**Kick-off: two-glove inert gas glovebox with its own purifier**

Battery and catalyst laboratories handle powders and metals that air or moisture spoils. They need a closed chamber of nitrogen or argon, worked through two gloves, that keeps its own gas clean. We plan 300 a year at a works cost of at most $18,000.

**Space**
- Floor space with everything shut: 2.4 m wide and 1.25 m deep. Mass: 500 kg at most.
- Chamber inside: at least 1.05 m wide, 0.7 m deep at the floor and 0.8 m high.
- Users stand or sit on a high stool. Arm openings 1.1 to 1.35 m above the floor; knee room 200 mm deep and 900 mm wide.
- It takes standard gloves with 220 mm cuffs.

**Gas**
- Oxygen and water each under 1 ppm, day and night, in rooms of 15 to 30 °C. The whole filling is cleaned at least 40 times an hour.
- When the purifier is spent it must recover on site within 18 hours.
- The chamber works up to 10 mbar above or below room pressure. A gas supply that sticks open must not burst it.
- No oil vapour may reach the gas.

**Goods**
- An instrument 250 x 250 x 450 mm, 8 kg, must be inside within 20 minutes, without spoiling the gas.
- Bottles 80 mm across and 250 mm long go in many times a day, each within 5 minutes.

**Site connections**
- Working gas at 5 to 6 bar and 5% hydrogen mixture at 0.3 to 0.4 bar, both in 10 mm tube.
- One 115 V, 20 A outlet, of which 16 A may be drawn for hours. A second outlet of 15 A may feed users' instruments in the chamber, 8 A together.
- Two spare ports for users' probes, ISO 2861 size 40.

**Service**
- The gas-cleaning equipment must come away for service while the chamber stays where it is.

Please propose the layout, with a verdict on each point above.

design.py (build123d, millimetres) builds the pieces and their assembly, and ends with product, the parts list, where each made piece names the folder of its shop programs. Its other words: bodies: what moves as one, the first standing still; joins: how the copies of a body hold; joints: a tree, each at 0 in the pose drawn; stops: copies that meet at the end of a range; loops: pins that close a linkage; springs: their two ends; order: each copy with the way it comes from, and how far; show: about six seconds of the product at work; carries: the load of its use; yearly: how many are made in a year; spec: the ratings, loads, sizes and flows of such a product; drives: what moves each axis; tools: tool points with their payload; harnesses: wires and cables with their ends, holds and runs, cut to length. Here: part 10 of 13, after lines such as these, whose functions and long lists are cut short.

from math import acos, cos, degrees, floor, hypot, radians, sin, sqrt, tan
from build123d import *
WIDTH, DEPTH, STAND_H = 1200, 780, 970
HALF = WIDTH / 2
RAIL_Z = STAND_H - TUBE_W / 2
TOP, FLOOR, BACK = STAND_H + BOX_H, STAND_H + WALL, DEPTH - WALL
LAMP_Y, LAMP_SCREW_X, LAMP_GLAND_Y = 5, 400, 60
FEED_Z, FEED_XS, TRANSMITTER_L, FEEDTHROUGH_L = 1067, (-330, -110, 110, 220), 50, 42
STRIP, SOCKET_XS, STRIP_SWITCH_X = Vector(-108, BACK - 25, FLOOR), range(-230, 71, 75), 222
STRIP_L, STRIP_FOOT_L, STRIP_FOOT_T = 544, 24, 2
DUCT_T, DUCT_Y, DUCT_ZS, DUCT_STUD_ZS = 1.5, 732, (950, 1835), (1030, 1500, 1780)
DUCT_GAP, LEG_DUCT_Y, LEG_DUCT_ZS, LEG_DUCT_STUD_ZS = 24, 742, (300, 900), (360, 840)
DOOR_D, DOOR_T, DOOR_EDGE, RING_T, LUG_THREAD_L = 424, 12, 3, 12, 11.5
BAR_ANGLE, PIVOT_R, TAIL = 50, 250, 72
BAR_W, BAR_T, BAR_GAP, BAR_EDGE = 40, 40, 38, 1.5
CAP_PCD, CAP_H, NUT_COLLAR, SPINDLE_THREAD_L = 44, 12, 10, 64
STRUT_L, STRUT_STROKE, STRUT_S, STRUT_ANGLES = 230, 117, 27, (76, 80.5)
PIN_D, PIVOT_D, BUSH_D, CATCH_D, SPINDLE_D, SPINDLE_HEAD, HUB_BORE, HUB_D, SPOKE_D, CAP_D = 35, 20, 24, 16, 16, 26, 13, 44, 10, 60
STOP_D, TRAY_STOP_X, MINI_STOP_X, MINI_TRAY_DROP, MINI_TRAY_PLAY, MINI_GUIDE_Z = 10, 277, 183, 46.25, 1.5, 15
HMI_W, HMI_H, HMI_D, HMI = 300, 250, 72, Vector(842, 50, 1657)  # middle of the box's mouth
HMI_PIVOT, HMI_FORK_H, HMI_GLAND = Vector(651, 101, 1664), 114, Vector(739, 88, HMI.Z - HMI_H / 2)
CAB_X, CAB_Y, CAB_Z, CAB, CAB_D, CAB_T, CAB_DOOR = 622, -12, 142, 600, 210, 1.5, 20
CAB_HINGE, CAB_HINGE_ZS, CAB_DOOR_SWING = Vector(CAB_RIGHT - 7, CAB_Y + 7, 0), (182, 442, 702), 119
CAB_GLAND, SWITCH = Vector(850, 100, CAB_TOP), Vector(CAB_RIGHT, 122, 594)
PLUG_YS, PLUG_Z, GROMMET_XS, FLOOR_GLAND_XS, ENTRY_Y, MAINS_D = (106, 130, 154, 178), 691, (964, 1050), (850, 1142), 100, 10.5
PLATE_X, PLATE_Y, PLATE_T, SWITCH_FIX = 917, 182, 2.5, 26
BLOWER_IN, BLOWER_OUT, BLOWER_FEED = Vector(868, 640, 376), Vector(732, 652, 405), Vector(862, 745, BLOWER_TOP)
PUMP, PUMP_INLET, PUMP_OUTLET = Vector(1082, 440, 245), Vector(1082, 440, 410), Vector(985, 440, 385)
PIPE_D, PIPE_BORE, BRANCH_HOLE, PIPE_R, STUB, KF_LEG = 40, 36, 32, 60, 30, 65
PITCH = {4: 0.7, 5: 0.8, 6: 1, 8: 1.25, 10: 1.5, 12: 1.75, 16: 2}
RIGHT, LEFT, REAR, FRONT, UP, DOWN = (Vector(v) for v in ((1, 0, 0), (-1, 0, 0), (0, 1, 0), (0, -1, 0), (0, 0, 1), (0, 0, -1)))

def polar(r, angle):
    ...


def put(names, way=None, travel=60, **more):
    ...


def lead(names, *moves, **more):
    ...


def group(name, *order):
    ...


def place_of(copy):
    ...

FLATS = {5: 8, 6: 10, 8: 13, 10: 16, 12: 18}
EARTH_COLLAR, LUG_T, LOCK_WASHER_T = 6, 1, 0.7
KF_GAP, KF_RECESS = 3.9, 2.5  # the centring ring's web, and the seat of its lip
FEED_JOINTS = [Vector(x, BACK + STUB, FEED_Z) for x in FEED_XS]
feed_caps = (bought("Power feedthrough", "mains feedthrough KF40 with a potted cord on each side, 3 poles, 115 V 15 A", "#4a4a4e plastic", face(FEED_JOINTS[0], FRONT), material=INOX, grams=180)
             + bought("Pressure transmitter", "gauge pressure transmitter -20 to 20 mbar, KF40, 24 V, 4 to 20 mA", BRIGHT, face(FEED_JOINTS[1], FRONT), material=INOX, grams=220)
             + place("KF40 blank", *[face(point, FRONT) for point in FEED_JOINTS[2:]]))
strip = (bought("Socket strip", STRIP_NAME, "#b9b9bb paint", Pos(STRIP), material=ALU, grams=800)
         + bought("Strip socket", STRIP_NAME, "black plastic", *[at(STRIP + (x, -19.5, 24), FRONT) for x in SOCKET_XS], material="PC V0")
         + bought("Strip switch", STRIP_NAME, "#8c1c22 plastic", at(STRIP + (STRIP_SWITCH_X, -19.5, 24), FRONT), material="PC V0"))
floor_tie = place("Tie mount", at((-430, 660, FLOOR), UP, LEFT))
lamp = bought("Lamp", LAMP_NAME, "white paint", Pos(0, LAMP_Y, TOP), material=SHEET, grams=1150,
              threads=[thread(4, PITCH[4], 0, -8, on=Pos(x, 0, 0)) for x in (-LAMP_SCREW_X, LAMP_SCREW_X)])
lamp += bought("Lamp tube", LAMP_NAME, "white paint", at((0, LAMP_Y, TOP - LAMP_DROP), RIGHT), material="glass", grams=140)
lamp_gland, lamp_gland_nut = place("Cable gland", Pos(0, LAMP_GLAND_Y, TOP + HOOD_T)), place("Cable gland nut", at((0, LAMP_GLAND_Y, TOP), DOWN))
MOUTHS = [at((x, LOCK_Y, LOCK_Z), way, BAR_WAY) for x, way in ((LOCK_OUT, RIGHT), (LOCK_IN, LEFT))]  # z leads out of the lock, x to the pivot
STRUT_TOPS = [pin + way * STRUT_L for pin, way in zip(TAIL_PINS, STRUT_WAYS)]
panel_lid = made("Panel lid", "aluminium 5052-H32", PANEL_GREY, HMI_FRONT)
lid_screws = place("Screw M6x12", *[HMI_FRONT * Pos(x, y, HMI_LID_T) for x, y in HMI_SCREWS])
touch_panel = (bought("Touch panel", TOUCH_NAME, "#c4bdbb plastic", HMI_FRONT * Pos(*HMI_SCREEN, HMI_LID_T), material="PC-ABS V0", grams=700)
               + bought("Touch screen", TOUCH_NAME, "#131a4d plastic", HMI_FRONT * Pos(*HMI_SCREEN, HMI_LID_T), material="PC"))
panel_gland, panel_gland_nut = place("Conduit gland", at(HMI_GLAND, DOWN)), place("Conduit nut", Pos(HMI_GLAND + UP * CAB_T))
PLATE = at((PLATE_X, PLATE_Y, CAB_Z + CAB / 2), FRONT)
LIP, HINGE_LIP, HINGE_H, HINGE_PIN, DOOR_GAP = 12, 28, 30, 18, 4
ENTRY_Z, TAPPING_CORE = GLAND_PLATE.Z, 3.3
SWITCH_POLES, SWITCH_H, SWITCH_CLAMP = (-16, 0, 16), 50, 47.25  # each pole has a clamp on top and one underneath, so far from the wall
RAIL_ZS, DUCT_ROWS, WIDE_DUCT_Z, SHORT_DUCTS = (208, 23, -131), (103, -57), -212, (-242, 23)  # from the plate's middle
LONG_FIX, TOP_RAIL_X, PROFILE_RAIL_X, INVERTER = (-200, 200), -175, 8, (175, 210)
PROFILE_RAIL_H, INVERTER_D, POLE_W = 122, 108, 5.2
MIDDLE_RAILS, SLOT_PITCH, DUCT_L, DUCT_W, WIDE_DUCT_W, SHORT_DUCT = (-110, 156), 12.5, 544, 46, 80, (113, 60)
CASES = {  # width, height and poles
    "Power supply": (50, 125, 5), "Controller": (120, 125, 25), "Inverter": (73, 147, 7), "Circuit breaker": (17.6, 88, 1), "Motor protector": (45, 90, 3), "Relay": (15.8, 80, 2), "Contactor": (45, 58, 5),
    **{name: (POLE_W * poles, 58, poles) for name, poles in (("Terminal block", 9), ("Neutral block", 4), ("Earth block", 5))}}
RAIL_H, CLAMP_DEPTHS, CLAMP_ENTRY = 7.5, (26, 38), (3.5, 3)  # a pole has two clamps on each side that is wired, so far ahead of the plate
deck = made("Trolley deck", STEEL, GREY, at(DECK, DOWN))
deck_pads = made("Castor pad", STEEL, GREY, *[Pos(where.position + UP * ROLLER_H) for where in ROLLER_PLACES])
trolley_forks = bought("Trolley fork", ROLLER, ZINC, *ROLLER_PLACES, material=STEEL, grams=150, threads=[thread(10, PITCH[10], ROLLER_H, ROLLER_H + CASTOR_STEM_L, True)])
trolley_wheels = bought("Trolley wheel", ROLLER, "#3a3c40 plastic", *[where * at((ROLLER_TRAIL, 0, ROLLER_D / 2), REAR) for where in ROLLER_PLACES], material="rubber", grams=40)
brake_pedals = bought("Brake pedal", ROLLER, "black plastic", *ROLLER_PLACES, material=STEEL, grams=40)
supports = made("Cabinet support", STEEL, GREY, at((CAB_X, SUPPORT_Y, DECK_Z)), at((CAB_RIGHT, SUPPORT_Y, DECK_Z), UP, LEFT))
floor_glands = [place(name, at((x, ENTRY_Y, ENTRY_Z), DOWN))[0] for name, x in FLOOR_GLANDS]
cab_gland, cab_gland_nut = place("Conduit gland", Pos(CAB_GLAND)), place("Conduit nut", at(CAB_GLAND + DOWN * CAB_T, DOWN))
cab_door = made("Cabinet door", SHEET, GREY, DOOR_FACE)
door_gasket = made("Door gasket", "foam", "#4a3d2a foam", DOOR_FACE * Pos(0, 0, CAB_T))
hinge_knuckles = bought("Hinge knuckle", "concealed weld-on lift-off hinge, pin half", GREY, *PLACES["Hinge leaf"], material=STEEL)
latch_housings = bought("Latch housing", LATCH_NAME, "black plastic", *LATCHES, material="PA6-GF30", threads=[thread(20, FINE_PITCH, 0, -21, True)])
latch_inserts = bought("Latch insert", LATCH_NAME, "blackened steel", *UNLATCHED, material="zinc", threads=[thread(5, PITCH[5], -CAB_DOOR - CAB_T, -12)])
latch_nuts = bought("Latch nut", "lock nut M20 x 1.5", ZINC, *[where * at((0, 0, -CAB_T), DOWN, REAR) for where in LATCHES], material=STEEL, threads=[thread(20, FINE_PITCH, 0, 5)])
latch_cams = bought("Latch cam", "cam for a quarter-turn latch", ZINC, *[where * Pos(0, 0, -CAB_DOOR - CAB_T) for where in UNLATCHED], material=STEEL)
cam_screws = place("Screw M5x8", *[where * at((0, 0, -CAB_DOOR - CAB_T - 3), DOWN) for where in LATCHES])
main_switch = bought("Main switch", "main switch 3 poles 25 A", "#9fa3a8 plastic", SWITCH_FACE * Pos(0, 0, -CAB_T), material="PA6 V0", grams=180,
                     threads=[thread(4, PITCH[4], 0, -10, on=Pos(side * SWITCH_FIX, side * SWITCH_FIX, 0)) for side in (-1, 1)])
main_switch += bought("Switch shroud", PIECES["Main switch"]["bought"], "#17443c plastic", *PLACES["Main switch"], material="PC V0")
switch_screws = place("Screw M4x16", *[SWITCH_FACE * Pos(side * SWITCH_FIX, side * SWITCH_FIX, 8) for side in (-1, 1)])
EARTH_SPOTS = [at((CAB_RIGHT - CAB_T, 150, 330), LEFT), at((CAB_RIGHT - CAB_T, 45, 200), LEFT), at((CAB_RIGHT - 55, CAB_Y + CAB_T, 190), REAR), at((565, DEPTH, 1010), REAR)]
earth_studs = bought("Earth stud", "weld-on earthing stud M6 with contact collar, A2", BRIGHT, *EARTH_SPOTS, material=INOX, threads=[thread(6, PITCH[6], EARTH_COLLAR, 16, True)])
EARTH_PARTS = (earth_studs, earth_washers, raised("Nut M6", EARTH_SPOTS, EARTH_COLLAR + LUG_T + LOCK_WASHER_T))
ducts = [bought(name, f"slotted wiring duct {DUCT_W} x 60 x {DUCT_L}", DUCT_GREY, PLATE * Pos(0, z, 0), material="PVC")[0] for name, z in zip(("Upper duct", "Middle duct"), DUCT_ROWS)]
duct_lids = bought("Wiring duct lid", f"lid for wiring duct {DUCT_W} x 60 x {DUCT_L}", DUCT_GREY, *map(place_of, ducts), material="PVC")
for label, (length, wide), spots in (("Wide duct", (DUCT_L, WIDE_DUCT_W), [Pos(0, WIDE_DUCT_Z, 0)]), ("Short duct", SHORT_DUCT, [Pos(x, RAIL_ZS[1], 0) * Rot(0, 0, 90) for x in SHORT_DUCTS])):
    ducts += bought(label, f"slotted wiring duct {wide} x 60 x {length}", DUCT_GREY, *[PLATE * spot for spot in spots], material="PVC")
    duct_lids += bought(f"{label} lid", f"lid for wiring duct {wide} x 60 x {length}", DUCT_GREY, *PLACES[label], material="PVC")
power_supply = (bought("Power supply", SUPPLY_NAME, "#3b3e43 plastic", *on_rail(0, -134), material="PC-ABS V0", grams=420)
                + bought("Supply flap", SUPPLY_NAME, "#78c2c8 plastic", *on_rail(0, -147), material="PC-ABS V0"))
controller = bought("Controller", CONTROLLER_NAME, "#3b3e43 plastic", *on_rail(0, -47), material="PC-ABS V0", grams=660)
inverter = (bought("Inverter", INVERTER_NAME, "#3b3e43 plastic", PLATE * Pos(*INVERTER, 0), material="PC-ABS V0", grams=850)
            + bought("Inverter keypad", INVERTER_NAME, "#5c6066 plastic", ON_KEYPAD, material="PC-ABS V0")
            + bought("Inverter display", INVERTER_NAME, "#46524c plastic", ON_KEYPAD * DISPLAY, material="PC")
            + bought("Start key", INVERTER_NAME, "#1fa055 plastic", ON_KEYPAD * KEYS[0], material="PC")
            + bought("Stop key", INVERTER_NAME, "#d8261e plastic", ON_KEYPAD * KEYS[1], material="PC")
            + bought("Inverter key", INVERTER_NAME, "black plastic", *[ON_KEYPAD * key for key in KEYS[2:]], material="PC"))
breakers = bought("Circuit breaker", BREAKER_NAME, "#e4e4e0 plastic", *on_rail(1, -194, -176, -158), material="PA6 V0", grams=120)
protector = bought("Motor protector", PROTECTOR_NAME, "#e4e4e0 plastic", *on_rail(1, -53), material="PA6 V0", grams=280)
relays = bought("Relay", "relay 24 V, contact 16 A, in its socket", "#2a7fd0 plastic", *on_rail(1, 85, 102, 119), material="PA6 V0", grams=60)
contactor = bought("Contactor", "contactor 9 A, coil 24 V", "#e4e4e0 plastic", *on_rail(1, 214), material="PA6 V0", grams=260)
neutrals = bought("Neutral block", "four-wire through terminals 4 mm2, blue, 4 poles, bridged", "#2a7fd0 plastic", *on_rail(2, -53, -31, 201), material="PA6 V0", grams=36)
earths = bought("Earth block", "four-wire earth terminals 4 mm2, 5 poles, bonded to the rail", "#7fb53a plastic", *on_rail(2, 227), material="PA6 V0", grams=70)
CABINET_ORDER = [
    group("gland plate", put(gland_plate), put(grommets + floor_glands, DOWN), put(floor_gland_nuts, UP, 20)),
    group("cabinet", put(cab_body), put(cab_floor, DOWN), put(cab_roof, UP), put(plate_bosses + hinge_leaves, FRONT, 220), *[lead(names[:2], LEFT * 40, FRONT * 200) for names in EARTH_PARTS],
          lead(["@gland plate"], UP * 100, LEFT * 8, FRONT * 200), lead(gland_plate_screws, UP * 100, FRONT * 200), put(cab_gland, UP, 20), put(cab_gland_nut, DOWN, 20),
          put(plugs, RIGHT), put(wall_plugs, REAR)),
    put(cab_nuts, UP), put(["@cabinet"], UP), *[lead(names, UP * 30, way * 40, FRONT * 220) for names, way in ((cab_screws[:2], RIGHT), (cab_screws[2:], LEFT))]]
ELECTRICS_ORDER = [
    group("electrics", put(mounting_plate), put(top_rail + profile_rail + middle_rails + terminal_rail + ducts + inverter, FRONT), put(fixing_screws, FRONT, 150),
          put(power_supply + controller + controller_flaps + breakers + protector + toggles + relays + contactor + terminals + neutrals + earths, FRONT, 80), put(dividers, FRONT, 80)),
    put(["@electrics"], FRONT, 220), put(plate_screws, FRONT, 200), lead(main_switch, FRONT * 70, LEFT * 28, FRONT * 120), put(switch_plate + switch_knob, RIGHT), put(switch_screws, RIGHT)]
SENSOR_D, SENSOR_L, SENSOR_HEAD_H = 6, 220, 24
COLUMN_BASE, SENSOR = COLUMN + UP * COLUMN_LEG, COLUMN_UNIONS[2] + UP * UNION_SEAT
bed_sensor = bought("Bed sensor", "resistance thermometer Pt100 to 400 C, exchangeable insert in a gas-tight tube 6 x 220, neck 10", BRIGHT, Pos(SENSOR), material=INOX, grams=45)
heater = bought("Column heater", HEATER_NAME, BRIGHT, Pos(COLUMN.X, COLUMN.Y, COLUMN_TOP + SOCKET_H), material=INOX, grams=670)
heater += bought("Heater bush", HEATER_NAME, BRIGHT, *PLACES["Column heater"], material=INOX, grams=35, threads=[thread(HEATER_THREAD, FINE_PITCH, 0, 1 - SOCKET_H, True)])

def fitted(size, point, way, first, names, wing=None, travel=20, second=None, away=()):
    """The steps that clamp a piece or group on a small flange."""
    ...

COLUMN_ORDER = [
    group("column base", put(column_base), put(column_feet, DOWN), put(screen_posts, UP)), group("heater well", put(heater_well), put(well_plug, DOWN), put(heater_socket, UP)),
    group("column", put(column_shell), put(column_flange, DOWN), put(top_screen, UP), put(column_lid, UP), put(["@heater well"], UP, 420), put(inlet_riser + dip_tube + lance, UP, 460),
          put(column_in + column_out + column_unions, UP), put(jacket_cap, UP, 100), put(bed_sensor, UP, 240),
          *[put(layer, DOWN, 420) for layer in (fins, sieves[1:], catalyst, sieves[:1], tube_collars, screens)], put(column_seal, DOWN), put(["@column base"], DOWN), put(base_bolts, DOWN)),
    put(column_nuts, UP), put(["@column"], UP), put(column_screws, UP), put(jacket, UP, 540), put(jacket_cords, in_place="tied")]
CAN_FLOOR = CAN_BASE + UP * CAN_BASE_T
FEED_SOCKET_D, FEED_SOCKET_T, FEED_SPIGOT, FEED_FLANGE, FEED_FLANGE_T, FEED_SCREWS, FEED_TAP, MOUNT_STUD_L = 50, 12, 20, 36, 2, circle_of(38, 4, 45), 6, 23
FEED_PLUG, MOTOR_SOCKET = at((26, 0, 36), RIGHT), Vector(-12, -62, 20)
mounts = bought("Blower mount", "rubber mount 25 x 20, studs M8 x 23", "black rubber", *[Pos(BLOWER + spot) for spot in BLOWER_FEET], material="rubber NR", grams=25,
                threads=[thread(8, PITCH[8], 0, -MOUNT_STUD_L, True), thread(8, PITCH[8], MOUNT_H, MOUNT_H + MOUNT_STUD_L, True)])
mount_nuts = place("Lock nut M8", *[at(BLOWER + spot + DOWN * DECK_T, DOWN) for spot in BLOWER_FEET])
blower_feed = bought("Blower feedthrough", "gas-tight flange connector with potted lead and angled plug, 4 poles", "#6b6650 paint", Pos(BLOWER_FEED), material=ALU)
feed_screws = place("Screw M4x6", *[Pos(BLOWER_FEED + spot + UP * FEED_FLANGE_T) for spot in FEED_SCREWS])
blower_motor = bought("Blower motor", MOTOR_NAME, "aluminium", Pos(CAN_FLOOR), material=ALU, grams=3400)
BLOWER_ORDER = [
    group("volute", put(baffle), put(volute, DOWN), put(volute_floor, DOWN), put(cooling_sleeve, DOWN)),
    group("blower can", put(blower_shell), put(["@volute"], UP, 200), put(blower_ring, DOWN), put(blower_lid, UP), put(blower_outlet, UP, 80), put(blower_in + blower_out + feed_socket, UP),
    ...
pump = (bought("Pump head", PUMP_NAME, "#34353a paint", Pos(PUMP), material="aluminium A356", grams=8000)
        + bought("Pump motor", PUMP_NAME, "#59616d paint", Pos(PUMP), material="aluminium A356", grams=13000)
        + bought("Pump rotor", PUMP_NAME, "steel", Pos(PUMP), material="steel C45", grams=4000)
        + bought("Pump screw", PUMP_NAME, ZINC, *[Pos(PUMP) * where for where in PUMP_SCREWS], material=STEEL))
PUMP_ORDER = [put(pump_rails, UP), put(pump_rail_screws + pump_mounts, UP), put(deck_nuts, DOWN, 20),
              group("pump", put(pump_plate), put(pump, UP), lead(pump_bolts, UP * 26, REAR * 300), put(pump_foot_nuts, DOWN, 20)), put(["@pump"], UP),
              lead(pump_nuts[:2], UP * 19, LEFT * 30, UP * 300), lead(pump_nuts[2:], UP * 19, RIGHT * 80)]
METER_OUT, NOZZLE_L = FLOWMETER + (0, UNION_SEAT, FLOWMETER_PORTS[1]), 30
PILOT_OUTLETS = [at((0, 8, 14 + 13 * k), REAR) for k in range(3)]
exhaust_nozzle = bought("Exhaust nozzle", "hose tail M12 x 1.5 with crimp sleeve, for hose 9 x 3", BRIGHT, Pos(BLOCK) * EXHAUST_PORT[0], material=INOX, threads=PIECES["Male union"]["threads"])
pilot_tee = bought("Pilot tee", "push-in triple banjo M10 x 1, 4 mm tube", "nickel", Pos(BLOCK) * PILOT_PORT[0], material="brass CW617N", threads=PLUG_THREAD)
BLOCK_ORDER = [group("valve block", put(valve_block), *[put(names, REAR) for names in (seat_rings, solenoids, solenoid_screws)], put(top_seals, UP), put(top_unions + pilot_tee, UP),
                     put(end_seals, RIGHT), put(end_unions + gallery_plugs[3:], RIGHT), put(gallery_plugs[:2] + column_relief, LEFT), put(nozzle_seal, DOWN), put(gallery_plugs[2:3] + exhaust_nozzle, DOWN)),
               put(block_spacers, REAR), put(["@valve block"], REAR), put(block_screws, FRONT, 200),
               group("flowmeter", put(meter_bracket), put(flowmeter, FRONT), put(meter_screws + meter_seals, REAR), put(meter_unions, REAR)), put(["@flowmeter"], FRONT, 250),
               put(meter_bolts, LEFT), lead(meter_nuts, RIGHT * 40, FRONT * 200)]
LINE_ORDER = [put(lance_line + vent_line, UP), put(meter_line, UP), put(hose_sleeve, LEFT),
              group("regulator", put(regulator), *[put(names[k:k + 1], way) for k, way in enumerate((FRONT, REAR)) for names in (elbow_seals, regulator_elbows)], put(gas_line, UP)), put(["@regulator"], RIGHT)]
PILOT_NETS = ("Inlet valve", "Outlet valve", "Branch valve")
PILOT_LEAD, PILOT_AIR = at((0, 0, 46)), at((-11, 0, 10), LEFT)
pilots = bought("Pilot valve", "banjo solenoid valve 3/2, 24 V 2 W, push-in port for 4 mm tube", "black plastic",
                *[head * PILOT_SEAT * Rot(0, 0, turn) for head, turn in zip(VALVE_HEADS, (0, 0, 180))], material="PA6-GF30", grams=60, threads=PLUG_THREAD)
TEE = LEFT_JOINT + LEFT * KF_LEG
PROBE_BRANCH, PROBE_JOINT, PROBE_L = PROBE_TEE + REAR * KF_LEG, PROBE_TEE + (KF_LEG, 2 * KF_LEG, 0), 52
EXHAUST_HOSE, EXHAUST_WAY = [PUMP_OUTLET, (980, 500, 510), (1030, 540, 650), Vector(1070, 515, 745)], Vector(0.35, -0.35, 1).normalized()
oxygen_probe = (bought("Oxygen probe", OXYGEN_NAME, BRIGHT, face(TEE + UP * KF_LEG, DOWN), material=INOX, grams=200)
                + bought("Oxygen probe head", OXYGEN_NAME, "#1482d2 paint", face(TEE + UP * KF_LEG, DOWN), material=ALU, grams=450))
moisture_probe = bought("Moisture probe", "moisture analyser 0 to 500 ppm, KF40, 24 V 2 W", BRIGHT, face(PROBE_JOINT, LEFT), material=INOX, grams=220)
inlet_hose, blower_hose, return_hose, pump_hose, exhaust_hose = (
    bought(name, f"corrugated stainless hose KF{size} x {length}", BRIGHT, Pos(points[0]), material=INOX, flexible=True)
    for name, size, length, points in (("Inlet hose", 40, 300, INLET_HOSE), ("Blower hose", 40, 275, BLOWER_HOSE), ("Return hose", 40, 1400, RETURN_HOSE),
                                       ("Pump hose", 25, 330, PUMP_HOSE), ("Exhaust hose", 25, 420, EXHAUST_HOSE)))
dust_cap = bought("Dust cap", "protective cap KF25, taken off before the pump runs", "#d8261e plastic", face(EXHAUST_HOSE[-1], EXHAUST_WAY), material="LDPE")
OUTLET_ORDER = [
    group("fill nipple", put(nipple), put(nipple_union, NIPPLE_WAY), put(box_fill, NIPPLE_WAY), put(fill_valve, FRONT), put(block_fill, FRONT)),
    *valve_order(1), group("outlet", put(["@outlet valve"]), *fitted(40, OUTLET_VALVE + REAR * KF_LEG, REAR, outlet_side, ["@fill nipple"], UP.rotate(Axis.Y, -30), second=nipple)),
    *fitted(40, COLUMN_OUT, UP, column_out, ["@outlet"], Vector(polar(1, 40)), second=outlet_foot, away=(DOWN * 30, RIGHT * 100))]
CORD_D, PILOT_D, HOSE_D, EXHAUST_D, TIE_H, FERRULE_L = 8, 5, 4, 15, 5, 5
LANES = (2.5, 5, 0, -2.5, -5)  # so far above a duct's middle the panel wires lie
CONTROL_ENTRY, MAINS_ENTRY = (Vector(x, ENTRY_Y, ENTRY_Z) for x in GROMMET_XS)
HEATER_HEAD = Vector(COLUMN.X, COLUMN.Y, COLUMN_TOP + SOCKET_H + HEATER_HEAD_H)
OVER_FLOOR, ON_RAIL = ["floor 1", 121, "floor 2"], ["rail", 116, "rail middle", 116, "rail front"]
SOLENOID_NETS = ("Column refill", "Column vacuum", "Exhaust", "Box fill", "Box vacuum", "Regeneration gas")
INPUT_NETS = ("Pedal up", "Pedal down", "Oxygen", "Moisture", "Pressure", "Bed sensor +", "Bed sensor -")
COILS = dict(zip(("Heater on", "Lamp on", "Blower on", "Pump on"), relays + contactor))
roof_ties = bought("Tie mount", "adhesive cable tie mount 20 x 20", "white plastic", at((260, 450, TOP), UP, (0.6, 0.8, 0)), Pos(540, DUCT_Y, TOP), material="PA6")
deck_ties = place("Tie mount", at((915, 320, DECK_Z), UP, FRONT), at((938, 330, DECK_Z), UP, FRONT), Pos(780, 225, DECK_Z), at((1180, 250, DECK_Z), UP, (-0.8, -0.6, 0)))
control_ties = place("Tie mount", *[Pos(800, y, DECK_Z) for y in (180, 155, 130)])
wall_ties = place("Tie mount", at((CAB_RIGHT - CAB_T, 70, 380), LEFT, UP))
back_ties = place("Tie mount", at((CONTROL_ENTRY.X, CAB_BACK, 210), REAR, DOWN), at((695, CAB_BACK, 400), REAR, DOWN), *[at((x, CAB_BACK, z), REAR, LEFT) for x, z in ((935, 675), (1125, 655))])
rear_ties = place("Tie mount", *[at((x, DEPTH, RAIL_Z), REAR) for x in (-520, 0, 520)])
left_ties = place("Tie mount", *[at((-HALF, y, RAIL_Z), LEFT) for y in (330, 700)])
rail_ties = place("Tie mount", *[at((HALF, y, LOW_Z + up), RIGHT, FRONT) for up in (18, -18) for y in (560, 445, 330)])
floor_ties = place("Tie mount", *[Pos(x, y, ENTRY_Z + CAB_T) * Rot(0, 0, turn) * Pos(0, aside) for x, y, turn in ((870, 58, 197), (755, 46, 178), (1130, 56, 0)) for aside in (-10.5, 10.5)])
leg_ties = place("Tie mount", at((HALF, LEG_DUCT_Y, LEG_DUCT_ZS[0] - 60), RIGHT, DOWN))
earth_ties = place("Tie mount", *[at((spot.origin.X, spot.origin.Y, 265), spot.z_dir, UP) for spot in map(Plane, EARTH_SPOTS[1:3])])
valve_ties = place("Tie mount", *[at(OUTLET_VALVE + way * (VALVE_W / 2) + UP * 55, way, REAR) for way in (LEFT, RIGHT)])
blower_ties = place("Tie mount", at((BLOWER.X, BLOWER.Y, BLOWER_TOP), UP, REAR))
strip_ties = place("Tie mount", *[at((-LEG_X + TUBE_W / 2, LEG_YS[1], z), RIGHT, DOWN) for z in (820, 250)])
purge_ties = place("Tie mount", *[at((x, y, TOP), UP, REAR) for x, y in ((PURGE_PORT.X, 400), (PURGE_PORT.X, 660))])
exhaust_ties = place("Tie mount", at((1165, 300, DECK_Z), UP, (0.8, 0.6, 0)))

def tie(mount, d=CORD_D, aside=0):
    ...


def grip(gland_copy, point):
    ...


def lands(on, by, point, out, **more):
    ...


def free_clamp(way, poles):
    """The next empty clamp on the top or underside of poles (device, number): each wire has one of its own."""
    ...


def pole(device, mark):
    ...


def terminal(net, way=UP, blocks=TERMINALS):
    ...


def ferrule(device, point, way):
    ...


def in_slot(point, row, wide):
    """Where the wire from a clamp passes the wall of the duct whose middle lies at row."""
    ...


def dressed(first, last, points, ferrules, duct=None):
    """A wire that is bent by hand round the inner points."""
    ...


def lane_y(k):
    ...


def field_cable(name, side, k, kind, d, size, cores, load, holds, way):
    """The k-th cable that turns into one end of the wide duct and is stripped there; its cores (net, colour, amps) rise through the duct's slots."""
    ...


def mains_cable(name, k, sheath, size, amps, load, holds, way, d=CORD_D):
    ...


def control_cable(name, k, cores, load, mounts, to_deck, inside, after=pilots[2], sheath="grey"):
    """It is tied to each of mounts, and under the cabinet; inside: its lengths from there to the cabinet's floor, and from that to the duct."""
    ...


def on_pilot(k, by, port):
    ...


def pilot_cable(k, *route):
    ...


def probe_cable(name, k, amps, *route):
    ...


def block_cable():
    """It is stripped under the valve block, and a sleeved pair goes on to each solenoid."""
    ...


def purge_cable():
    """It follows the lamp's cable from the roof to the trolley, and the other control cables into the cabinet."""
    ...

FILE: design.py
def pilot_hose(k, holds, way):
    outlet = Plane(place_of(pilot_tee[0]) * PILOT_OUTLETS[k]).offset(8)
    return {"name": f"{PILOT_NETS[k]} hose", "after": pilots[2], "holds": holds, "runs": [["tee", *way, "valve"]],
            "ends": {"tee": lands(pilot_tee[0], "fitting", outlet.origin, outlet.z_dir), "valve": on_pilot(k, "fitting", PILOT_AIR)},
            "cables": [{"kind": "blue PU hose", "d": HOSE_D, "from": "tee", "to": "valve"}]}


def duct_row(point):
    return min((PLATE.position.Z + z for z in DUCT_ROWS), key=lambda z: abs(z - point.Z))


def through_ducts(k, *ends):
    """The corners of the k-th wire between the two points at which it enters the ducts."""
    shift = LANES[k % len(LANES)]
    first, last = (Vector(end.X, end.Y, duct_row(end) + shift) for end in ends)
    if first.Z == last.Z:
        return [first, last] if first.X != last.X else []
    riser = min((PLATE_X + x + shift for x in SHORT_DUCTS if all(abs(PLATE_X + x + shift - end.X) > 20 for end in ends)), key=lambda x: sum(abs(x - end.X) for end in ends))
    return [first, *[Vector(riser, lane_y(k // 9 + 1), corner.Z) for corner in (first, last)], last]


def panel_wire(k, net, first, last, size, colour, amps, loop=()):
    """One wire on the mounting plate; loop: its corners between the duct and a last terminal that lies off the plate."""
    ends, (start, finish) = {"a": ferrule(*first), "b": ferrule(*last)}, ([in_slot(point, duct_row(point), DUCT_W)] for _, point, _ in (first, last))
    corners = through_ducts(k, start[0], (loop or finish)[0])
    duct = min(ducts[:2], key=lambda name: abs(place_of(name).position.Z - first[1].Z)) if len(corners) <= 2 and not loop else None
    return {"name": f"Wire {k + 1} {net}", "after": switch_screws[0], "ends": ends, "runs": [dressed("a", "b", [first[1], *start, *[p for p in corners if p not in loop], *(loop or finish), last[1]], 2, duct)],
            "wires": [[net, "a.1", "b.1", f"{size} mm2 {colour} 600 V", amps]]}


def earth_wire(name, first, last, way, holds=None, **more):
    return {"name": f"{name} earth", "ends": {"a": first, "b": last}, "holds": holds or {}, "runs": [["a", *way, "b"]], "wires": [["PE", "a.1", "b.1", "4 mm2 green-yellow flex", 0]], **more}


def lug(k, out):
    seat = Plane(EARTH_SPOTS[k]).offset(EARTH_COLLAR)
    return lands(earth_studs[k], "ring M6", seat.origin, out, row=seat.z_dir)


SWITCH_IN, SWITCH_OUT = (SWITCH + (-CAB_T - SWITCH_CLAMP, SWITCH_POLES[0], side * SWITCH_H / 2) for side in (1, -1))  # the two clamps of the front pole
SWITCH_LOOP = [(SWITCH.X - 20, lane_y(2)), (SWITCH.X - 20, SWITCH_OUT.Y), (SWITCH_OUT.X, SWITCH_OUT.Y)]  # out of the duct's end and round its lid
BONDS = [ferrule(*free_clamp(UP, [(earths[0], 4)])) for _ in CLAMP_DEPTHS]  # cabinet and chamber
PANEL_WIRES = [
    ("Mains L", terminal("Mains L"), (main_switch[0], SWITCH_IN, UP), 4, "black", 15, [Vector(SWITCH_IN.X, y, SWITCH_IN.Z + 45) for y in (lane_y(0), SWITCH_IN.Y)]),
    ("L", terminal("L"), (main_switch[0], SWITCH_OUT, DOWN), 4, "black", 15, [Vector(x, y, PLATE.position.Z + DUCT_ROWS[0] + LANES[1]) for x, y in SWITCH_LOOP]),
    *[("L", terminal("L"), pole(device, "1"), 2.5, "black", amps) for device, amps in zip(protector + breakers, (7, 6.1, 4, 1.9))],
    *[(f"Pump pole {out}", pole(protector[0], out), pole(protector[0], back), 1.5, "black", 7) for out, back in ("23", "45")],  # one phase runs through all three poles
    ("Pump fused", pole(protector[0], "6"), pole(contactor[0], "1"), 1.5, "black", 7), ("Pump L", pole(contactor[0], "2"), terminal("Pump L"), 1.5, "black", 7),
    ("Heater fused", pole(breakers[0], "2"), pole(relays[0], "11"), 1.5, "black", 6.1), ("Heater L", pole(relays[0], "14"), terminal("Heater L"), 1.5, "black", 6.1),
    ("Control fused", pole(breakers[2], "2"), pole(relays[1], "11"), 1.5, "black", 0.4), ("Lamp L", pole(relays[1], "14"), terminal("Lamp L"), 1.5, "black", 0.4),
    *[wire for net, breaker, unit, amps in (("Blower fused", breakers[1], inverter[0], 4), ("Control fused", breakers[2], power_supply[0], 1.5)) for wire in (
        (net, pole(breaker, "2"), pole(unit, "L"), 1.5, "black", amps), ("N", terminal("N"), pole(unit, "N"), 1.5, "white", amps),
        ("PE", terminal("PE"), pole(unit, "PE"), 1.5, "green-yellow", 0))],
    ("+24V", terminal("+24V"), pole(power_supply[0], "+"), 1, "red", 3.3),
    *[("0V", terminal("0V", blocks=[device]), pole(power_supply[0], "-"), 1, "blue", 3.3) for device in neutrals[:2]],
    *[(net, terminal(net), pole(controller[0], net), 1, colour, 3) for net, colour in (("+24V", "red"), ("0V", "blue"))],
    *[wire for net, coil in COILS.items() for wire in ((net, pole(controller[0], net), pole(coil, "A1"), 0.5, "blue", 0.1), ("0V", pole(coil, "A2"), terminal("0V"), 0.5, "blue", 0.1))],
    *[(net, pole(relays[2], contact), pole(inverter[0], mark), 0.5, "blue", 0.01) for net, contact, mark in (("Run supply", "11", "24V"), ("Run", "14", "Run"))],
    *[(f"Speed {sign}", pole(controller[0], f"Speed {sign}"), pole(inverter[0], f"AI{sign}"), 0.5, "white", 0.01) for sign in "+-"],
    *[(net, pole(controller[0], net), terminal(net), 0.5, "blue", 0.2) for net in PILOT_NETS + SOLENOID_NETS],
    *[(net, terminal(net), pole(controller[0], net), 0.5, "white", 0.02) for net in INPUT_NETS],
    ("Purge", pole(controller[0], "Purge"), terminal("Purge"), 0.5, "blue", 0.2)]
BLOWER_CORES = [*[[f"Blower {pin}", pin, pin, colour, 1.4] for pin, colour in zip("UVW", ("brown", "black", "grey"))], ["PE", "PE", "PE", "green-yellow", 0]]
STRIP_CORES = [["Strip L", "1", "1", "black", 10], ["N", "2", "2", "white", 10], ["PE", "3", "3", "green-yellow", 0]]
ALONG_RAIL, MAINS_RAIL = (dict(zip(ON_RAIL[::2], mounts)) for mounts in (rail_ties[:3], rail_ties[3:]))
BEHIND_BOX = dict(zip(("middle", "right", "leg"), rear_ties[1:] + leg_ties))
FROM_RAIL, MAINS_FROM_RAIL = ([*ON_RAIL, *way] for way in ([305, (640, 245, 120), (700, 195, 90)], [250, (660, 240, 100)]))
DOWN_LEG = ["middle", 522, "right", 812, (625, 785, 945), *[(x, LEG_DUCT_Y + 8, z) for x, z in zip((635, 620), LEG_DUCT_ZS[::-1])], "leg", 245, (610, 700, 170), *FROM_RAIL]
HARNESSES = [
    *[panel_wire(k, *wire) for k, wire in enumerate(PANEL_WIRES)],
    {"name": "Panel conduit", "after": roof_ties[0],
     "ends": {"panel": lands(touch_panel[0], "ferrule", HMI + (-10, 30, -53.8), DOWN, row=RIGHT, pitch=3.5),
              "controller": lands(controller[0], "ferrule", (PLATE_X + 13, 100, 610), RIGHT, row=UP, pitch=3.5)},
     "holds": {"top": grip(panel_gland[0], HMI_GLAND + DOWN * 20), "foot": grip(cab_gland[0], CAB_GLAND + UP * 20)},
     "runs": [["panel", 150, "top"],
              {"via": ["top", 860, (707, 47, 1346), (670, -19, 1242), (664, -45, 1146), (690, -35, 1039), (759, 18, 926), (829, 74, 842), "foot"], "cover": "grey conduit 21"},
              ["foot", 290, (890, 100, 720), (960, 100, 715), (990, 100, 660), "controller"]],
     "cables": [{"kind": "2x0.5 grey cable", "d": PILOT_D, "from": "panel", "to": "controller", "cores": [["+24V", "1", "1", "brown", 0.3], ["0V", "2", "2", "blue", 0.3]]},
                {"kind": "2x0.25 violet screened cable", "d": PILOT_D, "from": "panel", "to": "controller", "cores": [["Bus A", "3", "3", "green", 0.05], ["Bus B", "4", "4", "red", 0.05]]}]},
    mains_cable("Lamp", 0, "grey", 1.5, 0.4, lands(lamp[0], "lead", (-70, LAMP_Y + 25, TOP - 32), REAR),
                {"gland": grip(lamp_gland[0], (0, LAMP_GLAND_Y, TOP + 17)), **{hold: tie(mount) for hold, mount in {"roof": roof_ties[0], "edge": roof_ties[1], **MAINS_RAIL, "deck": deck_ties[2]}.items()}},
                [170, (-45, 80, 1850), "gland", 525, (20, 100, 1980), (60, 170, 1970), (105, 240, 1940), "roof", 430, "edge",
                 2060, (612, DUCT_Y, TOP + 12), (643, DUCT_Y, 1850), (643, DUCT_Y, DUCT_ZS[0]), (632, LEG_DUCT_Y, 880), (632, LEG_DUCT_Y, LEG_DUCT_ZS[0]), (620, 700, 145), *MAINS_FROM_RAIL, "deck",
                 435, (980, 170, 88), MAINS_ENTRY + (-2, 10, 0), "floor", 195]),
    mains_cable("Heater", 2, "orange silicone", 1.5, 6.1, lands(heater[0], "lead", HEATER_HEAD, UP), {"deck": tie(deck_ties[0])},
                [880, (790, 448, 580), (875, 505, 545), (895, 560, 500), (897, 575, 400), (897, 565, 280), (908, 510, 110), "deck", 430, (1000, 190, 88), MAINS_ENTRY + (-10, -2, 0), "floor", 215]),
    mains_cable("Pump", 4, "black rubber", 1.5, 7, lands(pump[1], "lead", PUMP + (106, 290, -42.5), DOWN), {"deck": tie(deck_ties[3])},
                [720, (1215, 730, 140), (1280, 660, 90), (1335, 505, 70), (1305, 345, 75), "deck", 350, (1060, 180, 90), MAINS_ENTRY + (10, 2, 0), "floor", 205]),
    mains_cable("Mains", 6, "black rubber", 2.5, 15, {"by": "open", "at": (1300, 420, MAINS_D / 2), "out": FRONT}, {"gland": grip(floor_glands[1], (FLOOR_GLAND_XS[1], ENTRY_Y, ENTRY_Z - 16))},
                [442, (1285, 290, 30), (1225, 225, 95), (1150, 180, 88), "gland", 255, (1140, 85, 215)], MAINS_D),
    {"name": "Blower cable", "after": roof_ties[0],
     "ends": {"load": lands(blower_feed[0], "lead", BLOWER_FEED + FEED_PLUG.position, RIGHT),
              "drive": lands(inverter[0], "ferrule", (PLATE * Pos(INVERTER[0], INVERTER[1] - CASES["Inverter"][1] / 2, INVERTER_D - 8)).position, DOWN, row=RIGHT, pitch=7)},
     "holds": {"deck": tie(deck_ties[1]), "floor": tie(floor_ties[4], CORD_D, -CORD_D / 2), "wall": tie(wall_ties[0])},
     "runs": [["load", 750, (935, 750, 355), (942, 775, 240), (941, 750, 130), (940, 640, 88), "deck",
               395, (1020, 190, 88), MAINS_ENTRY + (2, -10, 0), "floor", 278, (1195, 62, 200), (1205, 70, 280), "wall", 245, (1150, 72, 490), "drive"]],
     "cables": [{"kind": "4x0.75 black cable", "d": CORD_D, "from": "load", "to": "drive", "cores": BLOWER_CORES}]},
    {"name": "Blower lead", "after": feed_screws[0],  # it lies in a loop round the motor's foot, and is plugged with the can lifted 100 off its base
     "ends": {"feed": lands(blower_feed[0], "lead", BLOWER_FEED + DOWN * FEED_SOCKET_T, DOWN),
              "motor": lands(blower_motor[0], "Mini-Fit 2x2", CAN_FLOOR + MOTOR_SOCKET, LEFT, row=UP, fitted_in_place=True, after="@blower can")},
     "runs": [["feed", 480, *[CAN_FLOOR + (*polar(r, angle), z) for r, angle, z in ((84, 46, 140), (86, 60, 65), (88, 105, 22), (88, 150, 20), (88, 195, 20))], "motor"]],
     "cables": [{"kind": "4x0.5 PTFE cable", "d": PILOT_D, "from": "feed", "to": "motor", "cores": [[*core[:2], str(pin), *core[3:]] for pin, core in enumerate(BLOWER_CORES, 1)]}]},
    {"name": "Strip cord", "after": feed_caps[0],
     "ends": {"feed": lands(feed_caps[0], "lead", FEED_JOINTS[0] + FRONT * 40, FRONT), "strip": lands(strip[0], "screw", STRIP + (-STRIP_L / 2, 0, 24), LEFT, row=REAR, pitch=5)},
     "holds": {"floor": tie(floor_tie[0])},
     "runs": [["feed", 210, (-340, 700, 1040), (-380, 664, 992), "floor", 195, (-472, 700, 985), (-445, 746, 994), "strip"]],
     "cables": [{"kind": "3x1.5 black rubber cable", "d": CORD_D, "from": "feed", "to": "strip", "cores": STRIP_CORES}]},
    {"name": "Strip supply cable", "after": strip_ties[0],
     "ends": {"feed": lands(feed_caps[0], "lead", FEED_JOINTS[0] + REAR * (FEEDTHROUGH_L + KF_GAP / 2), REAR), "outlet": {"by": "open", "at": (-520, 900, CORD_D / 2), "out": FRONT}},
     "holds": {"top": tie(strip_ties[0]), "foot": tie(strip_ties[1])},
     "runs": [["feed", 455, (-335, 895, 1020), (-370, 815, 930), (-480, 760, 895), "top", 572, "foot", 340, (-545, 780, 80), "outlet"]],
     "cables": [{"kind": "3x1.5 black rubber cable", "d": CORD_D, "from": "outlet", "to": "feed", "cores": STRIP_CORES}]},
    earth_wire("Cabinet", BONDS[0], lug(0, DOWN), [140, (1168, 156, 356), (1184, 154, 330), (1198, 152, 292)], after=switch_screws[0]),
    earth_wire("Door", lug(1, UP), lug(2, UP), [], {hold: tie(mount, HOSE_D) for hold, mount in zip(("wall", "door"), earth_ties)}, after=duct_lids[0],
               runs=[["a", 56, "wall"], {"via": ["wall", 165, (1195, 40, 320), (1172, 12, 320), "door"], "cover": "white spiral"}, ["door", 80, "b"]]),
    earth_wire("Chamber", lug(3, RIGHT), BONDS[1],
               [1060, (615, 780, 1000), (622, LEG_DUCT_Y - 10, 925), (619, LEG_DUCT_Y - 13, LEG_DUCT_ZS[0]), (612, 690, 160), *MAINS_FROM_RAIL, "deck", 685, (980, 170, 88), MAINS_ENTRY, (1150, 90, 200), (1190, 110, 280), (1182, 135, 335), (1168, 143, 356)],
               {hold: tie(mount, HOSE_D, CORD_D) for hold, mount in {**MAINS_RAIL, "deck": deck_ties[2]}.items()}, after=roof_ties[0]),
    pilot_cable(0, {"back": back_ties[1]}, [585, (680, 545, 715), (635, 480, 650), (630, 330, 560), (690, 210, 470), "back", 410, (700, 205, 120)], (350, 235)),
    pilot_cable(1, {"valve": valve_ties[0], "back": back_ties[1]}, [185, (775, 490, 735), (755, 440, 712), "valve", 395, (750, 310, 670), (725, 260, 560), (705, 210, 470), "back", 405, (705, 205, 120)], (340, 225)),
    pilot_cable(2, ALONG_RAIL, [630, (805, 835, 440), (740, 850, 290), (655, 760, 180), *FROM_RAIL], (325, 228)),
    probe_cable("Oxygen", 3, 0.2, lands(oxygen_probe[1], "lead", TEE + (0, 40, KF_LEG + 40), REAR), {**dict(zip(("side", "corner", "left"), left_ties + rear_ties)), **BEHIND_BOX, **ALONG_RAIL},
                [340, (-680, 200, 1100), (-630, 240, 980), "side", 372, "corner", 190, (-HALF - 8, DEPTH + 8, RAIL_Z), "left", 522, *DOWN_LEG], (328, 215), oxygen_probe[0]),
    probe_cable("Moisture", 4, 0.1, lands(moisture_probe[0], "lead", PROBE_JOINT + RIGHT * (PROBE_L + KF_GAP / 2), RIGHT), ALONG_RAIL, [755, (735, 950, 520), (720, 920, 380), (670, 830, 220), (645, 720, 165), *FROM_RAIL], (305, 225)),
    probe_cable("Pressure", 5, 0.02, lands(feed_caps[1], "lead", FEED_JOINTS[1] + REAR * (TRANSMITTER_L + KF_GAP / 2), REAR), {**BEHIND_BOX, **ALONG_RAIL}, [265, (-105, 890, 1020), (-80, 820, 955), *DOWN_LEG], (310, 235), oxygen_probe[0]),
    control_cable("Bed sensor", 6, [("Bed sensor +", "red", 0.001), ("Bed sensor -", "white", 0.001)], lands(bed_sensor[0], "lead", SENSOR + UP * SENSOR_HEAD_H, UP), ALONG_RAIL,
                  [680, (712, 362, 582), (650, 385, 545), (615, 450, 490), (622, 570, 380), (620, 620, 200), *FROM_RAIL], (325, 215), sheath="black screened silicone"),
    block_cable(),
    field_cable("Pedal", LEFT, 8, "3x0.5 black rubber cable", CORD_D, 0.5, [("+24V", "brown", 0.02), ("Pedal up", "black", 0.01), ("Pedal down", "grey", 0.01)],
                {"by": "open", "at": (560, 230, CORD_D / 2), "out": RIGHT}, {"gland": grip(floor_glands[0], (FLOOR_GLAND_XS[0], ENTRY_Y, ENTRY_Z - 16))},
                [420, (605, 228, 60), (650, 220, 100), (760, 110, 88), "gland", 390, (820, 85, 190), (740, 62, 166)]),
    purge_cable(),
    {"name": "Regeneration exhaust hose", "after": pilots[2],  # it falls all the way to the room's exhaust and drain
     "ends": {"block": lands(exhaust_nozzle[0], "fitting", (place_of(exhaust_nozzle[0]) * Pos(0, 0, NOZZLE_L)).position, DOWN), "room": {"by": "open", "at": (1262, 560, EXHAUST_D / 2), "out": FRONT}},
     "holds": {"deck": tie(exhaust_ties[0], EXHAUST_D)},
     "runs": [["block", 485, (925, 250, 240), (1030, 250, 135), "deck", 325, (1255, 400, 55), "room"]],
     "cables": [{"kind": "black PVC hose 15x9", "d": EXHAUST_D, "from": "block", "to": "room"}]},
    pilot_hose(0, {"back": tie(back_ties[2], HOSE_D, HOSE_D / 2), "side": tie(valve_ties[0], HOSE_D)}, [240, (1030, 285, 610), (1000, 225, 665), "back", 290, (810, 250, 690), "side", 145, (752, 455, 730)]),

    pilot_hose(1, {"back": tie(back_ties[2], HOSE_D, -HOSE_D / 2), "side": tie(valve_ties[1], HOSE_D)}, [210, (1020, 275, 620), (995, 225, 672), "back", 230, (860, 255, 690), "side", 105, (852, 420, 728)]),
    pilot_hose(2, {"lid": tie(blower_ties[0], HOSE_D)}, [590, (1010, 320, 560), (925, 440, 520), (830, 580, 420), "lid", 240, (770, 750, 430)])]
TIE_ORDER = [put(left_ties, LEFT), put(rear_ties, REAR), lead(rail_ties + leg_ties, RIGHT * 10, REAR * 600), put(roof_ties + purge_ties, UP), put(strip_ties, RIGHT),
             *[put(names[3:], REAR) for names in EARTH_PARTS]]
DOOR_ORDER = [group("cabinet door", put(cab_door), put(hinge_knuckles, REAR), put(door_gasket + earth_ties[1:], REAR), *[put(names[2:3], REAR) for names in EARTH_PARTS],
                    put(latch_housings + latch_inserts, FRONT), put(latch_nuts, REAR), put(latch_cams, REAR), put(cam_screws, REAR)),
              lead(["@cabinet door"], UP * (HINGE_PIN + 0.5), RIGHT * 60, turn={"at": CAB_HINGE, "axis": UP, "angle": 90})]
CLOSING_ORDER = [group("panel lid", put(panel_lid), put(touch_panel, FRONT)), put(["@panel lid"], FRONT), put(lid_screws, FRONT),
                 lead(duct_lids, FRONT * 12, LEFT * 8, DOWN * 10, FRONT * 150), *DOOR_ORDER]

PURIFIER_ORDER = [
    group("purifier", put(deck), put(deck_pads, DOWN), put(supports + deck_ties + control_ties + exhaust_ties + mounts, UP), put(mount_nuts, DOWN),
          put(trolley_forks + trolley_wheels + brake_pedals, DOWN), *CABINET_ORDER, put(back_ties, REAR),
          *BLOCK_ORDER, *COLUMN_ORDER, *ELECTRICS_ORDER, *BLOWER_ORDER, *PUMP_ORDER, *fitted(25, PUMP_OUTLET, UP, pump[:1], exhaust_hose, LEFT, 10), put(dust_cap, EXHAUST_WAY, 12),
          *LINE_ORDER, *OUTLET_ORDER, put(heater, UP, 650), put(valve_ties[:1], LEFT), put(valve_ties[1:], RIGHT), put(blower_ties, UP),
          lead(wall_ties + earth_ties[:1], LEFT * 40, FRONT * 150), lead(floor_ties, UP * 20, FRONT * 100)),
    lead(["@purifier"], FRONT * 50, RIGHT * 100, FRONT * 950)]

# ---------------------------------------------------------------- what moves
BODIES, JOINTS, STOPS, LOOPS, SPRINGS = {"frame": []}, [], [], [], []


def joint(name, kind, members, point, axis, on="frame", **more):
    """A body, and the joint of the same name that moves it."""
    BODIES[name] = members
    JOINTS.append({"name": name, "type": kind, "on": on, "moves": name, "at": point, "axis": axis, **more})


def stop(name, value, *between):
    STOPS.append({"joint": name, "at": value, "between": list(between)})


def door_swing(k):
    """The angle at which the gas spring comes to the end of its stroke."""
    reach = (STRUT_TOPS[k] - (MOUTHS[k] * Pos(PIVOT_R, 0, STRUT_S)).position).length
    shut, wide = (degrees(acos((reach ** 2 + TAIL ** 2 - length ** 2) / (2 * reach * TAIL))) for length in (STRUT_L, STRUT_L + STRUT_STROKE))
    return round(wide - shut - 0.05, 1)


RELEASE, CAP_LIFT, BACKED_OFF = 540, 50, 360 * (BAR_GAP - NUT_COLLAR - DOOR_T - CAP_H) / PITCH[SPINDLE_D]
TRAY_RUN, MINI_RUN = (x - (STOP_D + FLATS[6]) / 2 for x in (TRAY_STOP_X, MINI_STOP_X))
